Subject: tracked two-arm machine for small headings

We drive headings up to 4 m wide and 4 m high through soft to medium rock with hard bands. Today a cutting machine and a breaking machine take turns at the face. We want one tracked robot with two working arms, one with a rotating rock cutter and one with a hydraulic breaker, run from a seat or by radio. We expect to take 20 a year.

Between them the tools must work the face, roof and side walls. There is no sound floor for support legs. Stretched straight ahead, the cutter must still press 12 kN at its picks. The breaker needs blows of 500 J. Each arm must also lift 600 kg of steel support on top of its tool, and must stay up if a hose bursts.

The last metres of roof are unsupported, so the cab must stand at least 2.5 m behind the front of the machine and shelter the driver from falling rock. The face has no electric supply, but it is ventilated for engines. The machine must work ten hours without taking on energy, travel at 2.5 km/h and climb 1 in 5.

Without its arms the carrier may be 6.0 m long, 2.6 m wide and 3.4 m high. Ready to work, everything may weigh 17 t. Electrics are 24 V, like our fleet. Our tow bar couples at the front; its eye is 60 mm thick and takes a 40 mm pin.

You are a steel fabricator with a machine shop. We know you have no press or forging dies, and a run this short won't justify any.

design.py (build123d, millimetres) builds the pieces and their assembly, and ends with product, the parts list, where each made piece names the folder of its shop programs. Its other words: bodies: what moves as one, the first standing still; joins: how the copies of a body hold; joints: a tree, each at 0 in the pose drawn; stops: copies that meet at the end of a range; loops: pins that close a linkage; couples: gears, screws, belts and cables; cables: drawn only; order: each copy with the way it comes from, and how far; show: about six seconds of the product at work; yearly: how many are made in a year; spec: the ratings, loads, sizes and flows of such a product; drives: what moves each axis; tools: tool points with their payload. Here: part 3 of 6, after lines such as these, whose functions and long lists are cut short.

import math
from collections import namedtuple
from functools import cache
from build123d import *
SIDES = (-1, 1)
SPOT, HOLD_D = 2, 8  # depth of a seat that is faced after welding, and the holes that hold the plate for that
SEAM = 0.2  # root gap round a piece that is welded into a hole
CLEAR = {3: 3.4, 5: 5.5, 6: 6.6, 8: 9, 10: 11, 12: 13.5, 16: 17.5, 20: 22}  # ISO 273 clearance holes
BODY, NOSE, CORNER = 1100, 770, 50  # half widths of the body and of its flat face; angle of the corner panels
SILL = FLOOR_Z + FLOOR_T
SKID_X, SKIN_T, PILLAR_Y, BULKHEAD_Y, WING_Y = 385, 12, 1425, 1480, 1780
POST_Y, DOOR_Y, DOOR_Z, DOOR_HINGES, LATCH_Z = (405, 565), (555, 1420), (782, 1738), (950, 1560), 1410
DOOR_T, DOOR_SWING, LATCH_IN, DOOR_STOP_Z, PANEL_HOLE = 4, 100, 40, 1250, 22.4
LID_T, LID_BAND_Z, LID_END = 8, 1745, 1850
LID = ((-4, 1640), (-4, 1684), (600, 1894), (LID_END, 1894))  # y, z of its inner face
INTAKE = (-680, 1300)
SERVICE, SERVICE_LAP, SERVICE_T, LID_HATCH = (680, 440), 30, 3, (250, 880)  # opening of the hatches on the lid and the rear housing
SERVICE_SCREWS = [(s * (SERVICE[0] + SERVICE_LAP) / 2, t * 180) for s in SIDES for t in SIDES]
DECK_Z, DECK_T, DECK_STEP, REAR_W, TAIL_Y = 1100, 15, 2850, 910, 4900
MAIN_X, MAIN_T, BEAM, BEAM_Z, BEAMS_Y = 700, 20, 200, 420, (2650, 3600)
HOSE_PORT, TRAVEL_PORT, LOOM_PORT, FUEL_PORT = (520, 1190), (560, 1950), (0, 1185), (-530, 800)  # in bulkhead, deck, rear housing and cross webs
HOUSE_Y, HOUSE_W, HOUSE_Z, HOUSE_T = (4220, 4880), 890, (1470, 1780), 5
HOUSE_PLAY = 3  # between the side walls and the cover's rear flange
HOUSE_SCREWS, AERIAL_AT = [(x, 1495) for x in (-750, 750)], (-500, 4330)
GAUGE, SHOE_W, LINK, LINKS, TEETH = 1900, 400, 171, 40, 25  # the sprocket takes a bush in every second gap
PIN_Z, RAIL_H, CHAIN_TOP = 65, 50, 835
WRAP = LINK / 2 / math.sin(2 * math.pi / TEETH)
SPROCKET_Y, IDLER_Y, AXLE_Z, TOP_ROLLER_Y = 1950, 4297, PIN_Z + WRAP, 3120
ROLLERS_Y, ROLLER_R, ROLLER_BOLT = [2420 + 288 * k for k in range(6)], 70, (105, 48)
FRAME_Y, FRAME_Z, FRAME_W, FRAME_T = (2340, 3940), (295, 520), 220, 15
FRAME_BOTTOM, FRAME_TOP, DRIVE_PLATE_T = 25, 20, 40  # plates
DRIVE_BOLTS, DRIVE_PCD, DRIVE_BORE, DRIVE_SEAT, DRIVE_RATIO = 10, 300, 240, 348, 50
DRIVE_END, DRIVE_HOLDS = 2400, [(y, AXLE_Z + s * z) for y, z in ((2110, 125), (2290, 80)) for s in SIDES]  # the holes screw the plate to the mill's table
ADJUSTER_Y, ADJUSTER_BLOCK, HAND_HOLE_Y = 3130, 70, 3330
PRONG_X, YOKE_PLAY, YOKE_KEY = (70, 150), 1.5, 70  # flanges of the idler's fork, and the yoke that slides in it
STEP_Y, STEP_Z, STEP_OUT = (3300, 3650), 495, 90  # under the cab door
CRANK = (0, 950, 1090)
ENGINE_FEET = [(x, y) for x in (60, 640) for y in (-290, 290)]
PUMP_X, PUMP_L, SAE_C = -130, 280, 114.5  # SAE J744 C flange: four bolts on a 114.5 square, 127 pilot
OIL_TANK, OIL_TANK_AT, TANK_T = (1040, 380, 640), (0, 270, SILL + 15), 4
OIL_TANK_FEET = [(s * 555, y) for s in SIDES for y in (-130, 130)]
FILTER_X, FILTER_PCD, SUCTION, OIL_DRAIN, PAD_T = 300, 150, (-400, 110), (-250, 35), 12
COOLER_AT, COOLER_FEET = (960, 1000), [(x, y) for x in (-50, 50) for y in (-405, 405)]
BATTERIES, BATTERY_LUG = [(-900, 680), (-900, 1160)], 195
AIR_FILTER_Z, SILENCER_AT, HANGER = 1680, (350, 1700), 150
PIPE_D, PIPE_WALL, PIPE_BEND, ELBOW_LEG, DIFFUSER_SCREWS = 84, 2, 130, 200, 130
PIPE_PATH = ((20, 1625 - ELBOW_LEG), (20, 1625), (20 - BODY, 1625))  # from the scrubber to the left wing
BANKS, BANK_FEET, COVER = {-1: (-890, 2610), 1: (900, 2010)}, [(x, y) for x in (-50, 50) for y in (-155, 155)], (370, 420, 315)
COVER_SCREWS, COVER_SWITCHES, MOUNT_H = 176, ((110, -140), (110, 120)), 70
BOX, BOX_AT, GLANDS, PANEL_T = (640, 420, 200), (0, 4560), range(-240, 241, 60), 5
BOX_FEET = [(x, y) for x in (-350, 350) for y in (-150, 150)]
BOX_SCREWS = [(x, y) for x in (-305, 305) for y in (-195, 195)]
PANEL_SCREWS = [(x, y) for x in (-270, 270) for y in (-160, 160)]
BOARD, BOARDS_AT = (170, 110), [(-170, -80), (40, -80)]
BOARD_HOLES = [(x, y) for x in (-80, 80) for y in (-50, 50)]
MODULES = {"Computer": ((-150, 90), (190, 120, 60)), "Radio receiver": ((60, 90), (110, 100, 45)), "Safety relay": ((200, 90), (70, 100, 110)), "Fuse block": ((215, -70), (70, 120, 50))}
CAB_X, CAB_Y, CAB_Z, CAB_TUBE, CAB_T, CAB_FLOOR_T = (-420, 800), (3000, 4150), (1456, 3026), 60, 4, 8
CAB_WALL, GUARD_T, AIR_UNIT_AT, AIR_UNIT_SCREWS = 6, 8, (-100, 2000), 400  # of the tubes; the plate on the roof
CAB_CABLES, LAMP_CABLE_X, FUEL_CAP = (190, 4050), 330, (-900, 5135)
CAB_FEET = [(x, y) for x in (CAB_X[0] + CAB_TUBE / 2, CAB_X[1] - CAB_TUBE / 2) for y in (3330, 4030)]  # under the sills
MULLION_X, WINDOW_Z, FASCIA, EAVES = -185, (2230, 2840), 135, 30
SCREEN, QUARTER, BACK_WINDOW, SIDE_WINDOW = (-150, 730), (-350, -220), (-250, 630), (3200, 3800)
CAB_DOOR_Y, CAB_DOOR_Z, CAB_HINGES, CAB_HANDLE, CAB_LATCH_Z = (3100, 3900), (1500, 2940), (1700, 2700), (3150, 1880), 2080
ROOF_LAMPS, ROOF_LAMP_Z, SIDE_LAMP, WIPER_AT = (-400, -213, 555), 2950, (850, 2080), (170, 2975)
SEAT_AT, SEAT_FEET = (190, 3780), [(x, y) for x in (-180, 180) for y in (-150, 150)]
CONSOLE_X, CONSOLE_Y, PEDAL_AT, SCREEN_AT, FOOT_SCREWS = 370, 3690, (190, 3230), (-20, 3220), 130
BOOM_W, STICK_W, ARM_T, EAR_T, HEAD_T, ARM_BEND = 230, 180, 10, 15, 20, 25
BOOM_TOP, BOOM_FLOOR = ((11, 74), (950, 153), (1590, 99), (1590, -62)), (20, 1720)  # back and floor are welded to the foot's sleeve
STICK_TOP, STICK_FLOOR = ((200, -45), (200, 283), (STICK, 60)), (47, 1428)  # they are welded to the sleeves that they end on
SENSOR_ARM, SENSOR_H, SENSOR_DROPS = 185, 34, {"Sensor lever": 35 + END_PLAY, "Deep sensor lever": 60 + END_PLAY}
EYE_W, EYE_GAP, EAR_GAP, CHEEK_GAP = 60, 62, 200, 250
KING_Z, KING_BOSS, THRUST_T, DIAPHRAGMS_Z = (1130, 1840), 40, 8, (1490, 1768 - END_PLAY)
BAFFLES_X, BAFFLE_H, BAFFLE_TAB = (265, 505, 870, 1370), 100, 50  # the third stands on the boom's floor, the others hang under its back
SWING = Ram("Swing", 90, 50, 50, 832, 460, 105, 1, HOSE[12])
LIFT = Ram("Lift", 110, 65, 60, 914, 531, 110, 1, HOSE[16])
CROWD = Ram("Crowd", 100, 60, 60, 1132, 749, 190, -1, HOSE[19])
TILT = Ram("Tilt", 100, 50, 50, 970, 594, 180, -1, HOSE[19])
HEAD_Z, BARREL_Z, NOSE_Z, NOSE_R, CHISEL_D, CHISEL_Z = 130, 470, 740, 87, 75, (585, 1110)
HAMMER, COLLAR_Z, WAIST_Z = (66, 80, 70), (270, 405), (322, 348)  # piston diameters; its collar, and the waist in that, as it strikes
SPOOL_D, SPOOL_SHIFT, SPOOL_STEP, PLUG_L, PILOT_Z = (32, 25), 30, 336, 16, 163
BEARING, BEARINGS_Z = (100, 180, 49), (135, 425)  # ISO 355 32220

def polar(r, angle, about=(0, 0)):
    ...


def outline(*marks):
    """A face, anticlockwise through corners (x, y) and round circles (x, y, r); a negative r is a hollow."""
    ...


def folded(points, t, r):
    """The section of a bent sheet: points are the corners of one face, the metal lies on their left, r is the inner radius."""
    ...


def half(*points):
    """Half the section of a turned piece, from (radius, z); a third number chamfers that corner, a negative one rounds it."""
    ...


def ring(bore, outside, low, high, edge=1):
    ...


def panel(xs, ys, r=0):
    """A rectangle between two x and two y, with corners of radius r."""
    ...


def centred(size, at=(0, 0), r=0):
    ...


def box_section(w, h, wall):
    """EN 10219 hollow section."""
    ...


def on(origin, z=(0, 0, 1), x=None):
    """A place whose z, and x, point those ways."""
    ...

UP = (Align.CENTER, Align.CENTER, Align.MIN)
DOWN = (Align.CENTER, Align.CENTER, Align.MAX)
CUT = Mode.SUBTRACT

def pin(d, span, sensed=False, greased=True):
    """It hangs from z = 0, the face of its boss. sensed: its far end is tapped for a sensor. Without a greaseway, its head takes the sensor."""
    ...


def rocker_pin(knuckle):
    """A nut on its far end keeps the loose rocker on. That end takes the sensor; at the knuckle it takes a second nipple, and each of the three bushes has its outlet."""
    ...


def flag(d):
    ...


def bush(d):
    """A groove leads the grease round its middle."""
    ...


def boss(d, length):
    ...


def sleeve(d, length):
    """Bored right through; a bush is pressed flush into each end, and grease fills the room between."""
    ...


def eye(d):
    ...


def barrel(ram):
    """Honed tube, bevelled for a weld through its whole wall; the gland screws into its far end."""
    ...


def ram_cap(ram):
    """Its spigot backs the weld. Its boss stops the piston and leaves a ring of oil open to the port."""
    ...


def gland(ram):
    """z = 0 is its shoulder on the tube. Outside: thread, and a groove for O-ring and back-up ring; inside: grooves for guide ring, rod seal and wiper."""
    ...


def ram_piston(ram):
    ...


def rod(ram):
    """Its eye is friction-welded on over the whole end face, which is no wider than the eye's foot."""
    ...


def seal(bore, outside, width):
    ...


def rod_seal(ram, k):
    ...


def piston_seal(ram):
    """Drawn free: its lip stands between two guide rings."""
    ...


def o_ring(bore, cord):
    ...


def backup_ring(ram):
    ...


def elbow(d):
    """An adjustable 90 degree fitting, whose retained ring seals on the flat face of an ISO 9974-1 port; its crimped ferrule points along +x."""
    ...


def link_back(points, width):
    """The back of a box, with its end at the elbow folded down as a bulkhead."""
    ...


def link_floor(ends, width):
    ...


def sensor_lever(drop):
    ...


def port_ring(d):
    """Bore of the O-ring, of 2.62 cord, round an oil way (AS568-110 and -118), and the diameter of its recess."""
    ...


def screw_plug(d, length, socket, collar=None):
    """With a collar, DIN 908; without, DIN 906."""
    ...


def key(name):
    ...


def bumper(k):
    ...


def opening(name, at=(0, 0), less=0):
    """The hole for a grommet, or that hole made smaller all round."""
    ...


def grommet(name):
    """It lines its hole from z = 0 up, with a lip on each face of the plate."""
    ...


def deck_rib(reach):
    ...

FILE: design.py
def make_sprocket():
    with BuildPart() as part:
        with BuildSketch():
            Circle(WRAP + 10)
            with PolarLocations(WRAP, TEETH):
                add(outline((1, 0, 24), (20, -38), (20, 38)), mode=CUT)
        extrude(amount=27, both=True)
        with Locations((0, 0, 5), on((0, 0, -20), (0, 0, -1))):
            Cylinder(WRAP - 60, 30, align=UP, mode=CUT)
        Hole(130.1)
        with PolarLocations(DRIVE_PCD / 2, DRIVE_BOLTS):
            Hole(CLEAR[16] / 2)
    return part.part


def make_drive_case():
    """Piston motor, brake and the spindle of the reducer; z points outward from the middle of the track."""
    seat, pilot = -FRAME_W / 2 - SPOT, (DRIVE_BORE - 0.08) / 2
    with BuildPart() as part:
        revolve(half((0, -320), (85, -320, 8), (85, -255), (105, -255, 6), (105, seat - 30), (pilot, seat - 30, 2), (pilot, seat), (170, seat, 1), (170, seat + 25, 2), (128, seat + 25), (128, -50), (95, -50), (95, 30, 2), (20.1, 30), (20.1, -130), (65.5, -130), (65.5, -235), (0, -235)), Axis.Z)
        with Locations((0, 0, seat + 25)), PolarLocations(DRIVE_PCD / 2, DRIVE_BOLTS):
            Hole(8, 25)
    return part.part


def make_drive_rotor():
    with BuildPart() as part:
        revolve(half((0, -234.5), (65, -234.5), (65, -130.5), (20, -130.5), (20, 40), (28, 40), (28, 140), (0, 140)), Axis.Z)
    return part.part


def make_drive_hub():
    with BuildPart() as part:
        revolve(half((95.1, -49.5), (170, -49.5, 2), (170, -20, 1), (130, -20), (130, 150), (126, 150), (126, 178, 4), (100, 178), (96, 186), (0, 186), (0, 140.5), (28.5, 140.5), (28.5, 30.5), (95.1, 30.5)), Axis.Z)
        with Locations((0, 0, -20)), PolarLocations(DRIVE_PCD / 2, DRIVE_BOLTS):
            Hole(8, 29.5)
    return part.part


def idler_radius():
    return WRAP * math.cos(2 * math.pi / TEETH) - RAIL_H - 0.1


def make_idler():
    r = idler_radius()
    side = [(30.1, 68), (70, 68, 3), (70, 14), (r - 35, 14), (r - 25, 64), (r, 64, 2), (r, 26), (r + 22, 24)]
    with BuildPart() as part:
        revolve(half(*side, *((p[0], -p[1], *p[2:]) for p in side[::-1])), Axis.Z)
    return part.part


def make_idler_yoke():
    """Axle, slide blocks and yoke; x points rearward. Lips outside the frame share a side load between both plates."""
    inner, back = FRAME_W / 2 - FRAME_T - YOKE_PLAY, -idler_radius() - 30
    with BuildPart() as part:
        Cylinder(30, 2 * inner)
        with Locations(*((0, 0, s * (inner + 68.5) / 2) for s in SIDES)):
            Box(140, 110, inner - 68.5)
            with Locations((back / 2, 0, 0)):
                Box(-back, 60, inner - 68.5)
        with Locations(*(on((0, 0, s * inner), (0, 0, s)) for s in SIDES)):
            Box(140, YOKE_KEY, FRAME_T + 2 * YOKE_PLAY, align=UP)
            with Locations((0, 0, FRAME_T + 2 * YOKE_PLAY)):
                Box(140, 110, 15, align=UP)
        with Locations((back - 25, 0, 0)):
            Box(50, 110, 2 * inner)
    return part.part


def adjuster_length():
    return IDLER_Y - idler_radius() - 80 - ADJUSTER_Y


def make_track_adjuster():
    """Grease cylinder and the seats of the recoil spring. Its base block thrusts on the stop, is bolted to the outer plate, and clears the inner by 4."""
    end, side, e = adjuster_length(), FRAME_W / 2 - FRAME_T, ADJUSTER_BLOCK / 2
    with BuildPart() as part:
        extrude(Plane.XZ * outline((10 - side, -e), (side - 6, -e), (side, 10 - e), (side, e), (4 - side, e), (4 - side, 10 - e)), 85, both=True)
        revolve(half((0, 0), (45, 0), (45, 280), (88, 280), (88, 300), (40, 300), (40, end - 20), (88, end - 20), (88, end), (0, end)), Axis.Z)
        with Locations(*(on((side, y, 0), (1, 0, 0)) for y in (-50, 50))):
            Hole(10, 35)
    return part.part


def make_recoil_spring():
    with BuildPart() as part:
        revolve(ring(106, 170, 300, adjuster_length() - 20, 8), Axis.Z)
    return part.part


def make_roller():
    side = [(25.1, 78), (ROLLER_R + 12, 76, 2), (ROLLER_R + 12, 66), (ROLLER_R - 0.02, 62), (ROLLER_R - 0.02, 28), (ROLLER_R - 14, 20)]
    with BuildPart() as part:
        revolve(half(*side, *((p[0], -p[1], *p[2:]) for p in side[::-1])), Axis.Z)
    return part.part


def roller_seat():
    """From the axle of a bottom roller up to the frame."""
    return FRAME_Z[0] - FRAME_BOTTOM - PIN_Z - RAIL_H - ROLLER_R


def make_roller_axle():
    up = roller_seat()
    with BuildPart() as part:
        Cylinder(25, 160)
        for low in (-125, 78.5):
            extrude(Plane.XY.offset(low) * outline((0, 0, 32), (32, up - 25), (66, up - 25), (66, up), (-66, up), (-66, up - 25), (-32, up - 25)), 46.5)
        with Locations(*(on((s * ROLLER_BOLT[1], up, s * ROLLER_BOLT[0]), (0, 1, 0)) for s in SIDES)):
            Hole(CLEAR[16] / 2, 25)
    return part.part


def top_roller_z():
    return CHAIN_TOP - RAIL_H - ROLLER_R


def make_top_roller_stand():
    down = FRAME_Z[1] + FRAME_TOP - top_roller_z()
    with BuildPart() as part:
        Cylinder(25, 160)
        for low in (-104, 78.5):
            extrude(Plane.XY.offset(low) * outline((-55, down), (55, down), (0, 0, 36)), 25.5)
        with Locations((0, down + 10, 0)):
            Box(230, 20, 208)
        with Locations(*(on((s * 90, down + 20, 0), (0, 1, 0)) for s in SIDES)):
            Hole(CLEAR[16] / 2, 20)
    return part.part


def make_track_side():
    (front, _), (low, high), end = FRAME_Y, FRAME_Z, IDLER_Y + 110
    slot = YOKE_KEY / 2 + 1
    with BuildPart() as part:
        extrude(outline((front, low), (end - 60, low), (end, low + 45), (end, AXLE_Z - slot), (IDLER_Y - 110, AXLE_Z, -slot), (end, AXLE_Z + slot), (end, high - 40), (end - 60, high), (front, high)), FRAME_T)
        extrude(centred((120, 90), (HAND_HOLE_Y, AXLE_Z), 25), FRAME_T, mode=CUT)
        with Locations((ADJUSTER_Y, AXLE_Z - 50), (ADJUSTER_Y, AXLE_Z + 50)):
            Hole(CLEAR[20] / 2)
        with Locations((HAND_HOLE_Y - 85, AXLE_Z), (HAND_HOLE_Y + 85, AXLE_Z)):
            Hole(5)
    return part.part


def forked(w):
    """Top and bottom of the frame, w to each side; they run on beside the idler as flanges of the side plates."""
    (front, back), (inner, outer), end = FRAME_Y, PRONG_X, IDLER_Y + 50
    right = [(w, front), (w, back - 200), (outer, back - 60), (outer, back + 200), (FRAME_W / 2 + 12, end), (inner, end)]
    return outline(*right, (0, back + inner, -inner), *((-x, y) for x, y in right[::-1]))


def make_adjuster_stop():
    with BuildPart() as part:
        extrude(panel((FRAME_T - FRAME_W / 2, FRAME_W / 2 - FRAME_T), FRAME_Z), 25)
    return part.part


def make_track_step():
    with BuildPart() as part:
        extrude(outline((0, STEP_Y[0]), (STEP_OUT - 20, STEP_Y[0] + 30, 20), (STEP_OUT - 20, STEP_Y[1] - 30, 20), (0, STEP_Y[1])), EAR_T)
        with Locations((STEP_OUT / 2, sum(STEP_Y) / 2)), GridLocations(0, 60, 1, 5):
            Hole(18)
    return part.part


def make_track_top():
    with BuildPart() as part:
        extrude(forked(FRAME_W / 2 - 6), FRAME_TOP)
        with Locations((0, TOP_ROLLER_Y - 90), (0, TOP_ROLLER_Y + 90)):
            Hole(8)
    return part.part


def make_track_bottom():
    with BuildPart() as part:
        extrude(forked(130), FRAME_BOTTOM)
        with Locations(*((s * ROLLER_BOLT[0], y + s * ROLLER_BOLT[1]) for y in ROLLERS_Y for s in SIDES)):
            Hole(8)
    return part.part


def make_track_end():
    with BuildPart() as part:
        extrude(panel((-FRAME_W / 2, FRAME_W / 2), (FRAME_Z[0] - FRAME_BOTTOM, FRAME_Z[1] + FRAME_TOP)), 20)
    return part.part

def drive_plate_blank():
    with BuildPart() as part:
        extrude(outline((SPROCKET_Y, AXLE_Z, 185), (FRAME_Y[0] - 60, FRAME_Z[0] + 12), (DRIVE_END, FRAME_Z[0] + 12), (DRIVE_END, FRAME_Z[1] - 12), (FRAME_Y[0] - 60, FRAME_Z[1] + 12)), DRIVE_PLATE_T)
        with Locations((SPROCKET_Y, AXLE_Z)):
            Hole(DRIVE_BORE / 2)
    return part.part


def make_drive_plate():
    """The bore that pilots the drive, and the seats of its flange and bolts, are milled after welding, and stay bare."""
    with BuildPart() as part:
        add(drive_plate_blank())
        with Locations(*DRIVE_HOLDS):
            Hole(HOLD_D / 2)
        with Locations((SPROCKET_Y, AXLE_Z)):
            with Locations((0, 0, 0), (0, 0, DRIVE_PLATE_T - SPOT)):
                Cylinder(DRIVE_SEAT / 2, SPOT, align=UP, mode=CUT)
            with PolarLocations(DRIVE_PCD / 2, DRIVE_BOLTS):
                Hole(CLEAR[16] / 2)
    return part.part


def make_drive_strap():
    """Welded through to the drive plate, it carries that on along the frame to the cross beam."""
    beam = BEAMS_Y[0] - BEAM / 2
    with BuildPart() as part:
        extrude(outline((DRIVE_END, FRAME_Z[0] + 12), (beam, BEAM_Z - 70), (beam, BEAM_Z + 70), (DRIVE_END, FRAME_Z[1] - 12)), DRIVE_PLATE_T)
    return part.part


def make_hand_cover():
    with BuildPart() as part:
        extrude(centred((210, 130), r=25), 6)
        with Locations((-85, 0), (85, 0)):
            Hole(CLEAR[10] / 2)
    return part.part


# ======== Power pack


def make_engine():
    """Four cylinders in line; the crank lies on x, the SAE 3 flywheel housing toward -x."""
    foot = SILL + MOUNT_H - CRANK[2]
    with BuildPart() as part:
        extrude(Plane.YZ * outline((-110, -285), (110, -285), (170, -120), (170, 90), (125, 140), (125, 380), (85, 380), (75, 450), (-75, 450), (-85, 380), (-125, 380), (-125, 140), (-170, 90), (-170, -120)), 700)
        with Locations(on((0, 0, 0), (-1, 0, 0))):
            Cylinder(225, -PUMP_X, align=UP)
        for at, r, length in (((700, 0, 0), 85, 60), ((700, 0, 230), 60, 90), ((520, -195, 200), 75, 190), ((0, -215, -40), 55, 260), ((80, 155, 300), 42, 540), ((280, 235, 330), 85, 150)):
            with Locations(on(at, (1, 0, 0))):  # pulley, water pump, alternator, starter, manifold, turbocharger
                Cylinder(r, length, align=UP)
        for x in sorted({x for x, _ in ENGINE_FEET}):
            extrude(Plane.YZ.offset(x - 50) * outline((-335, foot), (335, foot), (335, foot + 15), (245, foot + 15), (160, -110), (-160, -110), (-245, foot + 15), (-335, foot + 15)), 100)
        with Locations(*((*at, foot + 15) for at in ENGINE_FEET)):
            Hole(CLEAR[16] / 2, 15)
        with Locations(on((PUMP_X, 0, 0), (-1, 0, 0))):
            CounterBoreHole(16, 63.55, 13, 58)
            with GridLocations(SAE_C, SAE_C, 2, 2):
                Hole(6, 28)
    return part.part


def make_rubber_mount():
    with BuildPart() as part:
        revolve(half((0, -18), (8, -18, 0.6), (8, 0), (48, 0), (48, 6), (40, MOUNT_H / 2), (48, MOUNT_H - 6), (48, MOUNT_H), (8, MOUNT_H), (8, MOUNT_H + 37, 0.6), (0, MOUNT_H + 37)), Axis.Z)
    return part.part


def make_pump():
    """Swash-plate pump with a through drive, so that the second bolts on the first."""
    with BuildPart() as part:
        revolve(half((0, -55), (15.95, -55, 1), (15.95, -12), (63.47, -12, 1), (63.47, 0), (60, 0), (60, 90), (0, 90)), Axis.Z)
        extrude(centred((146, 146), r=16), 18)
        extrude(Plane.XY.offset(85) * centred((180, 190), r=30), PUMP_L - 85)
        with Locations((0, 115, 190)):  # load-sensing regulator
            Box(70, 50, 120)
        with GridLocations(SAE_C, SAE_C, 2, 2):
            Hole(CLEAR[12] / 2, 19)
            with Locations((0, 0, 18)):
                Hole(CLEAR[12] / 2, 18)
        with Locations((0, 0, PUMP_L)):
            CounterBoreHole(16, 63.55, 13, 58)
            with GridLocations(SAE_C, SAE_C, 2, 2):
                Hole(6, 28)
    return part.part


def make_cooler():
    """Water and oil cores side by side, with the shroud of the fan toward the engine and a duct up to the door's slots."""
    with BuildPart() as part:
        extrude(centred((140, 860), r=8), 8)
        Box(130, 760, 885, align=UP)
        with Locations(on((-65, 0, 480), (-1, 0, 0))):
            Cylinder(300, 70, align=UP)
        with Locations((-135, 0, 480)), Locations(Rot(0, -90, 0)), PolarLocations(170, 7):
            Box(220, 60, 60, mode=CUT)
        with Locations((65, 0, 450)), GridLocations(0, 44, 1, 16):
            Box(16, 24, 760, mode=CUT)
        extrude(Plane.YZ.offset(65) * panel((-356, 356), (265, 885)), 65)
        extrude(Plane.YZ.offset(65) * panel((-352, 352), (269, 881)), 65, mode=CUT)
        extrude(Plane.YZ.offset(95) * centred((40, 150), (356, LATCH_Z - SILL)), 35, mode=CUT)  # the latch passes here
        with Locations(*COOLER_FEET):
            Hole(CLEAR[12] / 2)
    return part.part


def canister(d, length, stand):
    """A drum along x that hangs on the bulkhead, which is its plane y = 0."""
    with BuildPart() as part:
        with Locations(on((0, -stand, 0), (1, 0, 0))):
            Cylinder(d / 2, length)
        fillet(part.edges().filter_by(GeomType.CIRCLE), 20)
        with Locations(*((s * (HANGER - 40), -stand / 2, 0) for s in SIDES)):
            Box(30, stand, 90)
        with Locations((0, -4, 0)):
            Box(2 * HANGER + 40, 8, 90)
        with Locations(*(on((s * HANGER, -8, 0), (0, -1, 0)) for s in SIDES)):
            Hole(CLEAR[10] / 2, 8)
    return part.part


def make_air_filter():
    stand = BULKHEAD_Y - INTAKE[1]
    with BuildPart() as part:
        add(canister(220, 2 * HANGER - 40, stand))
        with Locations((0, -stand, 0)):
            Cylinder(50, LID[-1][1] + LID_T + 55 - AIR_FILTER_Z, align=UP)
    return part.part


def make_exhaust_scrubber():
    outlet = PIPE_PATH[0][0] - SILENCER_AT[0]
    with BuildPart() as part:
        add(canister(200, 2 * HANGER - 40, 150))
        with BuildLine():
            FilletPolyline((0, -150), (outlet, -150), (outlet, -20), radius=90)
        with BuildSketch(Plane.YZ):
            with Locations((-150, 0)):
                Circle(PIPE_D / 2 - PIPE_WALL)
        sweep()
    return part.part


def make_exhaust_elbow():
    with BuildPart() as part:
        with BuildLine():
            FilletPolyline((0, -ELBOW_LEG), (0, 0), (-ELBOW_LEG, 0), radius=PIPE_BEND)
        with BuildSketch(Plane.XZ.offset(ELBOW_LEG)):
            Circle(PIPE_D / 2)
            Circle(PIPE_D / 2 - PIPE_WALL, mode=CUT)
        sweep()
    return part.part


def make_tail_pipe():
    """It leads the exhaust out on the left, away from the cab's door, the cutter arm and the switches."""
    # It is lagged with glass-fibre tape, which is not drawn
    with BuildPart() as part:
        Cylinder(PIPE_D / 2, math.dist(*PIPE_PATH[1:]) - ELBOW_LEG, align=UP)
        Hole(PIPE_D / 2 - PIPE_WALL)
    return part.part


def make_diffuser():
    """Its sleeve slips over the tail pipe; its cone draws in air, which cools and thins the exhaust."""
    r = PIPE_D / 2 + 0.2
    with BuildPart() as part:
        revolve(half((r, -60), (r + 3, -60), (r + 3, 0), (80, 0), (80, 6), (r + 3, 6), (r + 9, 60), (r + 7, 60), (r, 6)), Axis.Z)
        with PolarLocations(r, 4, 45), Locations(on((0, 0, 28), (1, 0, 0))):
            Cylinder(13, 24, mode=CUT)
        with GridLocations(DIFFUSER_SCREWS, 0, 2, 1):
            Hole(CLEAR[10] / 2)
    return part.part


def make_battery():
    with BuildPart() as part:
        Box(175, 350, 190, align=UP)
        extrude(centred((80, 2 * BATTERY_LUG + 30), r=8), 10)
        with Locations((50, -140, 190), (50, 140, 190)):
            Cylinder(9, 18, align=UP)
        with Locations((0, -BATTERY_LUG), (0, BATTERY_LUG)):
            Hole(CLEAR[8] / 2)
    return part.part


def make_terminal_fuse():
    """It clamps on the battery's plus post, and carries a fuse under each of its two studs."""
    with BuildPart() as part:
        extrude(panel((-20, 20), (-95, 20), 6), 18)
        Hole(9)
        with Locations((0, -35, 18), (0, -75, 18)):
            Box(22, 22, 12, align=UP)
            Cylinder(4, 26, align=UP)
    return part.part


def make_oil_tank_front():
    (w, d, h), t = OIL_TANK, TANK_T
    with BuildPart() as part:
        extrude(Plane.YZ * folded([(-d / 2, h - t), (-d / 2, 0), (d / 2 - t, 0)], t, 5), w / 2, both=True)
    return part.part


def make_oil_tank_back():
    (w, d, h), t = OIL_TANK, TANK_T
    with BuildPart() as part:
        extrude(Plane.YZ * folded([(d / 2, 0), (d / 2, h), (-d / 2, h)], t, 5), w / 2, both=True)
        with Locations((FILTER_X, 0, h), on((SUCTION[0], d / 2, SUCTION[1]), (0, 1, 0))):
            Hole(57, t)
        with Locations((0, 0, h), on((OIL_DRAIN[0], d / 2, OIL_DRAIN[1]), (0, 1, 0))):
            Hole(12, t)
    return part.part


def make_oil_tank_end():
    """Its lower edge is folded out as the foot."""
    (w, d, h), low = OIL_TANK, SILL - OIL_TANK_AT[2]
    with BuildPart() as part:
        extrude(Plane.XZ * folded([(w / 2, h + 6), (w / 2, low), (w / 2 + 60, low)], TANK_T, 5), d / 2 + 6, both=True)
        with Locations(*((x, y, low + TANK_T) for x, y in OIL_TANK_FEET if x > 0)):
            Hole(CLEAR[12] / 2, TANK_T)
    return part.part


def make_tank_pad():
    """Welded inside and out, so that the tank's wall closes its two tapped holes."""
    with BuildPart() as part:
        Cylinder(90, PAD_T, align=UP)
        Hole(54.5)
        with Locations((-FILTER_PCD / 2, 0), (FILTER_PCD / 2, 0)):
            Hole(4)
    return part.part


def make_sensor_pad():
    with BuildPart() as part:
        Cylinder(25, PAD_T, align=UP)
        Hole(8)
    return part.part


def tank_fitting(inside, outside):
    with BuildPart() as part:
        revolve(half((0, -inside), (54, -inside, 4), (54, 0), (88, 0), (88, 10), (58, 10), (58, outside, 8), (0, outside)), Axis.Z)
        with Locations((-FILTER_PCD / 2, 0), (FILTER_PCD / 2, 0)):
            Hole(CLEAR[8] / 2)
    return part.part


def make_level_sensor():
    with BuildPart() as part:
        revolve(half((0, -250), (6, -250), (6, -12), (8, -12), (8, 0), (15, 0), (15, 45, 3), (0, 45)), Axis.Z)
    return part.part


def make_valve_bank():
    """Inlet, six sections along y with a solenoid at each end of each spool, and two pillars for the cover."""
    with BuildPart() as part:
        extrude(centred((140, 340), r=8), 15)
        Box(150, 280, 140, align=UP)
        with Locations((0, 0, 70)), GridLocations(0, 44, 1, 6):
            Cylinder(19, 300, rotation=(0, 90, 0))
        with Locations((0, 0, 140)), GridLocations(70, 44, 2, 6):
            Cylinder(13, 22, align=UP)
        with Locations((0, -COVER_SCREWS / 2, 0), (0, COVER_SCREWS / 2, 0)):
            Cylinder(10, COVER[2] - TANK_T, align=UP)
            with Locations((0, 0, COVER[2] - TANK_T)):
                Hole(5, 25)
        with Locations(*BANK_FEET):
            Hole(CLEAR[12] / 2)
    return part.part


def make_valve_cover():
    w, d, h = COVER
    with BuildPart() as part:
        extrude(Plane.YZ * folded([(d / 2, 0), (d / 2, h), (-d / 2, h), (-d / 2, 0)], TANK_T, 5), w / 2 - TANK_T, both=True)
        with Locations((0, -COVER_SCREWS / 2, h), (0, COVER_SCREWS / 2, h)):
            Hole(CLEAR[10] / 2, TANK_T)
        with Locations(*((*at, h) for at in COVER_SWITCHES)):
            Hole(PANEL_HOLE / 2, TANK_T)
    return part.part


def make_valve_cover_end():
    _, d, h = COVER
    with BuildPart() as part:
        extrude(outline((-d / 2, 0), (d / 2, 0), (d / 2 - 9, h - 9, 9), (9 - d / 2, h - 9, 9)), TANK_T)
    return part.part


def make_stop_button():
    with BuildPart() as part:
        revolve(half((0, -45), (10, -45), (10, -12), (11, -12), (11, 0), (18, 0), (18, 16), (10, 16), (10, 26), (24, 26), (24, 34), (14, 42), (0, 43)), Axis.Z)
    return part.part


def make_isolator():
    with BuildPart() as part:
        revolve(half((0, -45), (10, -45), (10, -12), (11, -12), (11, 0), (30, 0), (30, 20, 4), (15, 20), (15, 140, 3), (0, 140)), Axis.Z)
        extrude(Plane.XZ * outline((-25, 118), (70, 132), (70, 150), (-25, 150)), 10, both=True)
    return part.part


# ======== Rear housing and the controls in it


def make_house_side():
    with BuildPart() as part:
        extrude(panel((HOUSE_Y[0], HOUSE_Y[1] - HOUSE_PLAY), (DECK_Z, HOUSE_Z[0] + 50)), HOUSE_T)
    return part.part


def make_house_back():
    """The cover lies on it; the gap behind it lets warm air out."""
    with BuildPart() as part:
        extrude(panel((HOUSE_T - HOUSE_W, HOUSE_W - HOUSE_T), (DECK_Z, HOUSE_Z[1] - HOUSE_T)), HOUSE_T)
    return part.part


def make_house_front():
    with BuildPart() as part:
        extrude(panel((HOUSE_T - HOUSE_W, HOUSE_W - HOUSE_T), (DECK_Z, HOUSE_Z[0] + 50)), HOUSE_T)
        extrude(opening("House trim", LOOM_PORT), HOUSE_T, mode=CUT)
        with Locations(*HOUSE_SCREWS):
            Hole(CLEAR[10] / 2)
    return part.part


def make_weld_nut():  # DIN 929 M10
    with BuildPart() as part:
        add(hexagon(17, 8))
        Hole(5)
    return part.part


def make_aerial():
    with BuildPart() as part:
        revolve(half((0, -28), (8, -28, 0.6), (8, 0), (45, 0), (45, 26, 12), (0, 26)), Axis.Z)
    return part.part


def make_house_cover():
    (front, back), (low, high), t = HOUSE_Y, HOUSE_Z, HOUSE_T
    with BuildPart() as part:
        extrude(Plane.YZ * folded([(back + t, low), (back + t, high), (front - t, high), (front - t, low)], t, 6), HOUSE_W + 2, both=True)
        with Locations(*(on((x, front - t, z), (0, -1, 0)) for x, z in HOUSE_SCREWS)):
            Hole(CLEAR[10] / 2, t)
        with Locations((*AERIAL_AT, high)):
            Hole(CLEAR[16] / 2, t)
        extrude(Plane.XY.offset(high) * centred(SERVICE, BOX_AT, 20), -t, mode=CUT)
        with Locations((*BOX_AT, high)), Locations(*SERVICE_SCREWS):
            Hole(4, t)
    return part.part


def make_house_cover_end():
    (front, back), (low, high), t = HOUSE_Y, HOUSE_Z, HOUSE_T
    with BuildPart() as part:
        extrude(outline((front - t, low), (back + t, low), (back - 6, high - 11, 11), (front + 6, high - 11, 11)), t)
    return part.part


def make_control_box():
    """A sealed steel box on four bonded rubber feet, with its glands toward -y."""
    w, d, h = BOX
    with BuildPart() as part:
        extrude(Plane.XY.offset(20) * centred((w, d), r=10), h)
        extrude(Plane.XY.offset(23) * centred((w - 6, d - 6), r=7), h, mode=CUT)
        with Locations(*BOX_FEET):
            Box(70, 40, 24, align=UP)
            with Locations((0, 0, 24)):
                Hole(CLEAR[8] / 2, 24)
        with Locations(*((*at, 20) for at in BOX_SCREWS)):
            Box(26, 26, h, align=UP)
            with Locations((0, 0, h)):
                Hole(3, 16)
        with Locations(*((*at, 20) for at in PANEL_SCREWS)):
            Cylinder(9, 20, align=UP)
            with Locations((0, 0, 20)):
                Hole(3, 14)
        with Locations(*(on((x, 3 - d / 2, 85), (0, -1, 0)) for x in GLANDS)):
            Cylinder(19, 26, align=UP)
            Cylinder(11, 26, align=UP, mode=CUT)
    return part.part


def make_control_box_lid():
    with BuildPart() as part:
        extrude(centred(BOX[:2], r=10), 3)
        with Locations(*BOX_SCREWS):
            Hole(CLEAR[6] / 2)
    return part.part


def module_screws(name):
    (x, y), (_, d, _) = MODULES[name]
    return [(x, y + s * (d / 2 + 9)) for s in SIDES]


def module(name):
    w, d, h = MODULES[name][1]
    with BuildPart() as part:
        extrude(centred((w, d), r=6), h)
        extrude(centred((40, d + 34), r=4), 3)
        with Locations((0, -d / 2 + 14, h)):  # keyed socket
            Box(w / 2, 16, 12, align=UP)
        with Locations((0, -d / 2 - 9), (0, d / 2 + 9)):
            Hole(CLEAR[5] / 2)
    return part.part


def make_mounting_panel():
    with BuildPart() as part:
        extrude(centred((570, 350), r=8), PANEL_T)
        with Locations(*PANEL_SCREWS):
            Hole(CLEAR[6] / 2)
        with Locations(*(at for name in MODULES for at in module_screws(name))):
            Hole(2.5)
        with Locations(*BOARDS_AT), Locations(*BOARD_HOLES):
            Hole(1.5)
    return part.part


def make_board_pillar():
    with BuildPart() as part:
        Cylinder(1.5, 6, align=DOWN)
        with BuildSketch():
            RegularPolygon(2.75, 6, major_radius=False)
        extrude(amount=10)
        with Locations((0, 0, 10)):
            Hole(1.5, 7)
    return part.part


def make_valve_driver():
    with BuildPart() as part:
        extrude(centred(BOARD), 1.6)
        with Locations(*BOARD_HOLES):
            Hole(1.6)
    return part.part


# ======== Cab


def box_tube(side, wall, length):
    with BuildPart() as part:
        extrude(box_section(side, side, wall), length)
    return part.part


def riser_length():
    return CAB_Z[0] - CAB_FLOOR_T - MOUNT_H - MAIN_T - DECK_Z


def make_riser_cap():
    with BuildPart() as part:
        extrude(centred((120, 120), r=12), MAIN_T)
        Hole(10)
    return part.part


def make_cab_mount():
    """Its core is caught under the rim of its bell, so that it holds the cab down if the rubber tears."""
    top = MOUNT_H + CAB_FLOOR_T + CAB_TUBE + 24
    with BuildPart() as part:
        revolve(half((0, -18), (10, -18, 0.6), (10, 0), (55, 0), (55, 48, 10), (32, 48), (32, MOUNT_H - 8), (48, MOUNT_H - 8), (48, MOUNT_H), (10, MOUNT_H), (10, top, 0.6), (0, top)), Axis.Z)
    return part.part


def make_cab_sill():
    """A solid bar between two posts, which the mounts are bolted through."""
    with BuildPart() as part:
        extrude(centred((CAB_TUBE, CAB_TUBE)), CAB_Y[1] - CAB_Y[0] - 2 * CAB_TUBE)
        with Locations(*(on((0, 0, y - CAB_Y[0] - CAB_TUBE), (0, 1, 0)) for _, y in CAB_FEET[:2])):
            Hole(CLEAR[20] / 2)
    return part.part


def make_roof_guard():  # against falling rock
    with BuildPart() as part:
        extrude(panel(CAB_X, CAB_Y, 20), GUARD_T)
    return part.part


def doorway(less=0):
    return panel((CAB_DOOR_Y[0] + 20 + less, CAB_DOOR_Y[1] - 20 - less), (CAB_DOOR_Z[0] + 20 + less, CAB_DOOR_Z[1] - 20 - less), 40 - less)


def make_door_seal():
    """It lines the doorway, and is drawn free, 0.8 into the shut door."""
    with BuildPart() as part:
        extrude(doorway(), CAB_T + 0.8)
        extrude(doorway(10), CAB_T + 0.8, mode=CUT)
    return part.part


def make_air_unit():
    """It blows filtered air in through the back wall, and keeps the cab above the tunnel's pressure."""
    with BuildPart() as part:
        extrude(centred((AIR_UNIT_SCREWS + 30, 240), r=12), 4)
        extrude(centred((340, 220), r=30), 160)
        Cylinder(49, 20, align=DOWN)
        with GridLocations(AIR_UNIT_SCREWS, 0, 2, 1):
            Hole(CLEAR[10] / 2)
    return part.part


def cab_floor_screws():
    """The seat, the two lever consoles, the pedals and the screen."""
    pairs = [(SEAT_AT[0] + s * CONSOLE_X, CONSOLE_Y) for s in SIDES] + [PEDAL_AT, SCREEN_AT]
    return [(SEAT_AT[0] + x, SEAT_AT[1] + y) for x, y in SEAT_FEET], [[(x, y + s * FOOT_SCREWS) for s in SIDES] for x, y in pairs]


def make_cab_floor():
    seat, pairs = cab_floor_screws()
    with BuildPart() as part:
        extrude(panel(CAB_X, CAB_Y), CAB_FLOOR_T)
        with Locations(*CAB_FEET):
            Hole(CLEAR[20] / 2)
        with Locations(*seat, *(at for pair in pairs for at in pair)):
            Hole(4)
        extrude(opening("Floor grommet", CAB_CABLES), CAB_FLOOR_T, mode=CUT)
    return part.part


def cab_wall(span, *windows):
    with BuildPart() as part:
        extrude(panel(span, (CAB_Z[0] - CAB_FLOOR_T, CAB_Z[1])), CAB_T)
        for window in windows:
            extrude(panel(window, WINDOW_Z, 30), CAB_T, mode=CUT)
    return part.part


def make_cab_front():
    with BuildPart() as part:
        add(cab_wall((CAB_X[0] - CAB_T, CAB_X[1] + CAB_T), SCREEN, QUARTER))
        with Locations((LAMP_CABLE_X, ROOF_LAMP_Z - 10)):
            Hole(PANEL_HOLE / 2)
    return part.part


def make_cable_gland():
    with BuildPart() as part:
        revolve(half((0, -12), (11, -12, 0.6), (11, 0), (12, 0), (12, 26, 4), (0, 26)), Axis.Z)
        add(hexagon(27, 5))
        Cylinder(5, 60, mode=CUT)
    return part.part


def make_cab_doorway():
    with BuildPart() as part:
        add(cab_wall(CAB_Y))
        extrude(doorway(), CAB_T, mode=CUT)
    return part.part


def make_cab_door():
    with BuildPart() as part:
        extrude(panel(CAB_DOOR_Y, CAB_DOOR_Z, 40), DOOR_T)
        extrude(panel(SIDE_WINDOW, WINDOW_Z, 30), DOOR_T, mode=CUT)
        with Locations((CAB_DOOR_Y[0] + 20 + LATCH_IN, CAB_LATCH_Z)):
            Hole(PANEL_HOLE / 2)
    return part.part


def make_cab_roof():
    front, back, top = CAB_Y[0] - EAVES - 7, CAB_Y[1] + EAVES + 7, CAB_Z[1] + 4
    with BuildPart() as part:
        extrude(Plane.YZ.offset(CAB_X[0] - 50) * folded([(back, top - FASCIA), (back, top), (front, top), (front, top - FASCIA)], 4, 5), CAB_X[1] - CAB_X[0] + 100)
        with Locations(*(on((x, front, z), (0, -1, 0)) for x, z in (*((x, ROOF_LAMP_Z) for x in ROOF_LAMPS), WIPER_AT))):
            Hole(CLEAR[10] / 2, 4)
    return part.part


def make_lamp_tab():
    with BuildPart() as part:
        extrude(outline((CAB_X[1] + CAB_T, SIDE_LAMP[1] - 45), (*SIDE_LAMP, 28), (CAB_X[1] + CAB_T, SIDE_LAMP[1] + 45)), 6)
        with Locations(SIDE_LAMP):
            Hole(CLEAR[10] / 2)
    return part.part


def pane(window):
    with BuildPart() as part:
        extrude(panel((window[0] - 15, window[1] + 15), (WINDOW_Z[0] - 15, WINDOW_Z[1] + 15), 45), 6)
    return part.part


def make_wiper():
    """Its spindle stands on the fascia; the arm hangs down and to the left."""
    with BuildPart() as part:
        Cylinder(5, 19, align=DOWN)
        extrude(centred((90, 44), r=14), 26)
        for x in (-28, 16):
            extrude(Plane.XY.offset(14) * outline((x, 0, 7), (x - 235, -360, 5)), 8)
        extrude(Plane.XY.offset(14) * outline((-272, -360, 9), (-210, -360, 9)), 8)
        extrude(Plane.XY.offset(-26.5) * outline((-241, -150, 6), (-241, -600, 6)), 44)
    return part.part


def make_seat():
    with BuildPart() as part:
        extrude(centred((400, 340), r=15), 8)
        Box(280, 240, 330, align=UP)
        extrude(Plane.YZ * outline((-210, 375, 45), (190, 370, 45), (255, 980, 45), (215, 990, 40), (70, 520, -60), (-210, 400, 44)), 235, both=True)
        with Locations(*((*at, 8) for at in SEAT_FEET)):
            Hole(CLEAR[8] / 2, 8)
    return part.part


def on_foot():
    """The foot that the levers, the pedals and the screen stand on."""
    with BuildPart() as part:
        extrude(centred((120, 2 * FOOT_SCREWS + 30), r=10), 8)
        with Locations((0, -FOOT_SCREWS), (0, FOOT_SCREWS)):
            Hole(CLEAR[8] / 2)
    return part.part


def make_lever_console():
    with BuildPart() as part:
        add(on_foot())
        extrude(centred((120, 210), r=20), 560)
        with Locations((0, -50, 560)):
            Cone(45, 14, 70, align=UP)
            Cylinder(12, 110, align=UP)
            with Locations((0, 0, 105)):
                Cylinder(22, 110, align=UP)
        extrude(Plane.XY.offset(90) * centred((100, 120), (0, 35), 10), 456, mode=CUT)
        with Locations((0, 60, 560)):
            Hole(11, 20)
        with Locations(on((0, 105, 140), (0, 1, 0))):  # for the stop button's lead
            Hole(4, 15)
    return part.part


def make_pedals():
    with BuildPart() as part:
        add(on_foot())
        Box(240, 120, 60, align=UP)
        with Locations(Pos(-70, 0, 70) * Rot(-20, 0, 0), Pos(70, 0, 70) * Rot(-20, 0, 0)):
            Box(90, 220, 30)
    return part.part


def make_monitor():
    """Screen toward the seat; stereo camera on its back and lidar on its top, looking through the windscreen."""
    with BuildPart() as part:
        add(on_foot())
        Cylinder(22, 800, align=UP)
        with Locations((-20, 0, 860)):
            Box(230, 50, 160)
            with Locations((0, -50, 30)):
                Box(170, 60, 60)
            with Locations((0, 0, 80)):
                Cylinder(45, 70, align=UP)
    return part.part


# ======== Standard fasteners, with plain threads


def shank(d, length):
    return half((0, -length), (d / 2, -length, min(0.6, 0.12 * d)), (d / 2, 0), (0, 0))


def hexagon(flats, height):
    with BuildPart() as part:
        with BuildSketch():
            RegularPolygon(flats / 2, 6, major_radius=False)
        extrude(amount=height)
    return part.part


def make_bolt(d, length):  # ISO 4017
    with BuildPart() as part:
        revolve(shank(d, length), Axis.Z)
        add(hexagon(*{8: (13, 5.3), 10: (16, 6.4), 12: (18, 7.5), 16: (24, 10), 20: (30, 12.5)}[d]))
    return part.part


def make_cap_screw(d, length):  # ISO 4762
    head, socket = {3: (5.5, 2.5), 5: (8.5, 4), 6: (10, 5), 8: (13, 6), 10: (16, 8), 12: (18, 10), 16: (24, 14), 20: (30, 17)}[d]
    with BuildPart() as part:
        revolve(shank(d, length), Axis.Z)
        revolve(half((0, 0), (head / 2, 0), (head / 2, d, d / 10), (0, d)), Axis.Z)
        with Locations((0, 0, 0.45 * d)):
            add(hexagon(socket, d), mode=CUT)
    return part.part


def make_lock_nut(d):  # ISO 7040
    flats, height, top = {10: (16, 8.4, 11.4), 16: (24, 14.8, 19.6)}[d]
    with BuildPart() as part:
        add(hexagon(flats, height))
        revolve(half((0, height), (0.47 * flats, height), (0.4 * flats, top), (0, top)), Axis.Z)
        Hole(d / 2)
    return part.part


def make_nut(d):  # ISO 4032
    with BuildPart() as part:
        add(hexagon(*{20: (30, 18)}[d]))
        Hole(d / 2)
    return part.part


def make_tie_rod():
    with BuildPart() as part:
        revolve(shank(20, 530), Axis.Z)
    return part.part


# ======== The pieces that differ only in their sizes


def make_backup_ring_100():
    return backup_ring(CROWD)


def make_backup_ring_110():
    return backup_ring(LIFT)


def make_backup_ring_90():
    return backup_ring(SWING)


def make_boom_back():
    return link_back(BOOM_TOP, BOOM_W)


def make_boom_floor():
    with BuildPart() as part:
        add(link_floor(BOOM_FLOOR, BOOM_W))
        extrude(centred((EAR_T + 2 * SEAM, BAFFLE_TAB + 2 * SEAM), (BAFFLES_X[2], 0)), ARM_T, mode=CUT)
    return part.part


def make_boss_50x25():
    return boss(50, 25)


def make_boss_50x59():
    return boss(50, 59)


def make_boss_60x119():
    return boss(60, 119)


def make_boss_60x25():
    return boss(60, 25)


def make_boss_60x59():
    return boss(60, 59)


def make_boss_60x94():
    return boss(60, 94)


def make_boss_70x25():
    return boss(70, 25)


def make_boss_70x50():
    return boss(70, 50)


def make_bulkhead_trim():
    return grommet("Bulkhead trim")


def make_bumper_corner():
    return bumper(1)


def make_bumper_front():
    return bumper(0)


def make_bumper_side():
    return bumper(2)


def make_bush_50():
    return bush(50)


def make_bush_60():
    return bush(60)


def make_bush_70():
    return bush(70)


def make_bush_90():
    return bush(90)


def make_cab_back():
    with BuildPart() as part:
        add(cab_wall((CAB_X[0] - CAB_T, CAB_X[1] + CAB_T), BACK_WINDOW))
        with Locations(AIR_UNIT_AT):
            Hole(50)
            with GridLocations(AIR_UNIT_SCREWS, 0, 2, 1):
                Hole(CLEAR[10] / 2)
    return part.part


def make_cab_cross_rail():
    return box_tube(CAB_TUBE, CAB_WALL, CAB_X[1] - CAB_X[0] - 2 * CAB_TUBE)


def make_cab_mullion():
    return box_tube(CAB_TUBE, CAB_WALL, CAB_Z[1] - CAB_Z[0] - 2 * CAB_TUBE)


def make_cab_post():
    return box_tube(CAB_TUBE, CAB_WALL, CAB_Z[1] - CAB_Z[0])


def make_cab_riser():
    return box_tube(100, 6, riser_length())


def make_cab_side():
    return cab_wall(CAB_Y, SIDE_WINDOW)


def make_cab_side_rail():
    return box_tube(CAB_TUBE, CAB_WALL, CAB_Y[1] - CAB_Y[0] - 2 * CAB_TUBE)


def make_computer():
    return module("Computer")


def make_crowd_barrel():
    return barrel(CROWD)


def make_crowd_rod():
    return rod(CROWD)


def make_cylinder_cap_100():
    return ram_cap(CROWD)


def make_cylinder_cap_110():
    return ram_cap(LIFT)


def make_cylinder_cap_90():
    return ram_cap(SWING)


def make_deck_rib():
    return deck_rib(MAIN_X)


def make_deck_trim():
    return grommet("Deck trim")


def make_deep_sensor_lever():
    return sensor_lever(SENSOR_DROPS["Deep sensor lever"])


def make_drum_key():
    return key("Drum key")


def make_elbow_sleeve():
    return sleeve(70, EAR_GAP - 1)


def make_eye_50():
    return eye(50)


def make_eye_60():
    return eye(60)


def make_face_seal():
    return seal(119, BEARING[1] + 10.4, 15)


def make_fill_plug():
    return screw_plug(16, 10, 8)


def make_flag_50():
    return flag(50)


def make_flag_60():
    return flag(60)


def make_flag_70():
    return flag(70)


def make_flag_90():
    return flag(90)


def make_floor_grommet():
    return grommet("Floor grommet")


def make_foot_sleeve():
    return sleeve(70, CHEEK_GAP - 1)


def make_frame_grommet():
    return grommet("Frame grommet")


def make_fuse_block():
    return module("Fuse block")


def make_gas_seal_66():
    return make_rod_seal_66()


def make_gland_100():
    return gland(CROWD)


def make_gland_100x50():
    return gland(TILT)


def make_gland_110():
    return gland(LIFT)


def make_gland_90():
    return gland(SWING)


def make_guide_ring_50():
    return rod_seal(TILT, 2)


def make_guide_ring_60():
    return rod_seal(CROWD, 2)


def make_guide_ring_65():
    return rod_seal(LIFT, 2)


def make_head_o_ring():
    return o_ring(103, 3.55)


def make_house_trim():
    return grommet("House trim")


def make_king_boss():
    return boss(90, KING_BOSS)


def make_king_foot():
    return boss(90, KING_Z[0] + KING_BOSS - DECK_Z)


def make_knuckle_pin():
    return rocker_pin(knuckle=True)


def make_lift_barrel():
    return barrel(LIFT)


def make_lift_rod():
    return rod(LIFT)


def make_long_deck_rib():
    return deck_rib(BODY - SKIN_T - 8)


def make_motor_key():
    return key("Motor key")


def make_o_ring_100():
    return o_ring(CROWD.bore - 6.2, 3.55)


def make_o_ring_110():
    return o_ring(LIFT.bore - 6.2, 3.55)


def make_o_ring_90():
    return o_ring(SWING.bore - 6.2, 3.55)


def make_pin_50x112():
    return pin(50, 112)


def make_pin_50x180():
    return pin(50, 180)


def make_pin_50x250():
    return pin(50, 250)


def make_pin_60x112():
    return pin(60, 112)


def make_pin_60x180():
    return pin(60, 180)


def make_pin_60x250():
    return pin(60, 250)

def make_pin_60x300():
    return pin(60, 300)


def make_pin_70x300():
    return pin(70, 300, sensed=True)


def make_pin_90x710():
    return pin(90, 710, greased=False)


def make_piston_100():
    return ram_piston(CROWD)


def make_piston_100x50():
    return ram_piston(TILT)


def make_piston_110():
    return ram_piston(LIFT)


def make_piston_90():
    return ram_piston(SWING)


def make_piston_seal_100():
    return piston_seal(CROWD)


def make_piston_seal_110():
    return piston_seal(LIFT)


def make_piston_seal_90():
    return piston_seal(SWING)


def make_port_o_ring_20():
    return o_ring(port_ring(20)[0], 2.62)


def make_port_o_ring_8():
    return o_ring(port_ring(8)[0], 2.62)


def make_port_elbow_m16():
    return elbow(16)


def make_port_elbow_m22():
    return elbow(22)


def make_port_elbow_m27():
    return elbow(27)


def make_quarter_glass():
    return pane(QUARTER)


def make_radio_receiver():
    return module("Radio receiver")


def make_rear_glass():
    return pane(BACK_WINDOW)


def make_return_filter():
    """Its element lifts clear under the lid, and comes out through the hatch."""
    return tank_fitting(200, 90)


def make_rocker_pin():
    return rocker_pin(knuckle=False)


def make_rod_seal_50():
    return rod_seal(TILT, 1)


def make_rod_seal_60():
    return rod_seal(CROWD, 1)


def make_rod_seal_65():
    return rod_seal(LIFT, 1)


def make_rod_seal_66():
    return seal(HAMMER[0] - 1.4, HAMMER[0] + 10, 8.8)


def make_rod_seal_70():
    return seal(HAMMER[2] - 1.4, HAMMER[2] + 10, 8.8)


def make_safety_relay():
    return module("Safety relay")


def make_sensor_lever():
    return sensor_lever(SENSOR_DROPS["Sensor lever"])


def make_side_glass():
    return pane(SIDE_WINDOW)


def make_spool_plug():
    return screw_plug(36, PLUG_L, 19, collar=42)


def make_stick_back():
    return link_back(STICK_TOP, STICK_W)


def make_stick_floor():
    return link_floor(STICK_FLOOR, STICK_W)


def make_stick_sleeve():
    return sleeve(50, EAR_GAP - 1)


def make_suction_strainer():
    return tank_fitting(220, 60)


def make_swing_barrel():
    return barrel(SWING)


def make_swing_rod():
    return rod(SWING)


def make_tilt_barrel():
    return barrel(TILT)


def make_tilt_rod():
    return rod(TILT)


def make_top_roller():
    return make_roller()


def make_windscreen():
    return pane(SCREEN)


def make_wiper_50():
    return rod_seal(TILT, 0)


def make_wiper_60():
    return rod_seal(CROWD, 0)


def make_wiper_65():
    return rod_seal(LIFT, 0)


def make_wiper_70():
    return seal(HAMMER[2] - 1, HAMMER[2] + 8, 5.8)


def make_wiper_75():
    return seal(CHISEL_D - 1.2, CHISEL_D + 8, 5.8)


# ======== Where each copy stands, what it moves with, what it is joined to, and how it comes in

PLACES, BODIES, FRAMES, JOINS = {}, {"frame": []}, {"frame": Location()}, []
JOINTS, LOOPS, STOPS, COUPLES, DRIVES, TOOLS, FLOWS = [], [], [], [], [], [], []
X, Y, Z = Vector(1, 0, 0), Vector(0, 1, 0), Vector(0, 0, 1)


def spot(frame, point=(0, 0, 0)):
    return [round(v, 3) for v in (frame * Pos(*point)).position]


def aim(frame, way):
    return [round(v, 6) for v in ((frame * Pos(*way)).position - frame.position).normalized()]


def crosswise(y, t):
    """A plate drawn in (x, z) that fills y to y + t."""
    return Pos(0, y + t, 0) * Rot(90, 0, 0)


def lengthwise(x, t, s=1):
    """A plate drawn in (y, z) that fills x to x + t, on the side s."""
    return Plane.YZ.offset(x if s > 0 else -x - t).location


def flanking(y, t, s):
    """A plate drawn in (x, z) that fills y to y + t, on the side s of a link."""
    return crosswise(y if s > 0 else -y - t, t)


def across(at, y, s=1, angle=0):
    """A round piece on the pivot at (x, z), y out on the side s; its z points outward, its x at that angle."""
    return on((at[0], s * y, at[1]), (0, s, 0), (polar(1, angle)[0], 0, polar(1, angle)[1]))


def join(kind, a, *others):
    JOINS.extend([a, b, kind] for b in others)


def hinge(name, parent, frame, at=(0, 0, 0), axis=(0, -1, 0), **words):
    JOINTS.append({"name": name, "type": "hinge", "on": parent, "moves": name, "at": spot(frame, at), "axis": aim(frame, axis), **words})
    return JOINTS[-1]


def slide(name, parent, frame, ends, stops, **words):
    """A slide along the frame's z, with the two copies that meet at each end."""
    JOINTS.append({"name": name, "type": "slide", "on": parent, "moves": name, "at": spot(frame), "axis": aim(frame, Z), "range": [round(v, 2) for v in ends], **words})
    STOPS.extend({"joint": name, "at": round(v, 2), "between": pair} for v, pair in zip(ends, stops))


def drive(joint, by, rated, peak, speed, brake=True):
    DRIVES.append({"joint": joint, "by": by, "rated": rated, "peak": peak, "speed": speed, "brake": brake})
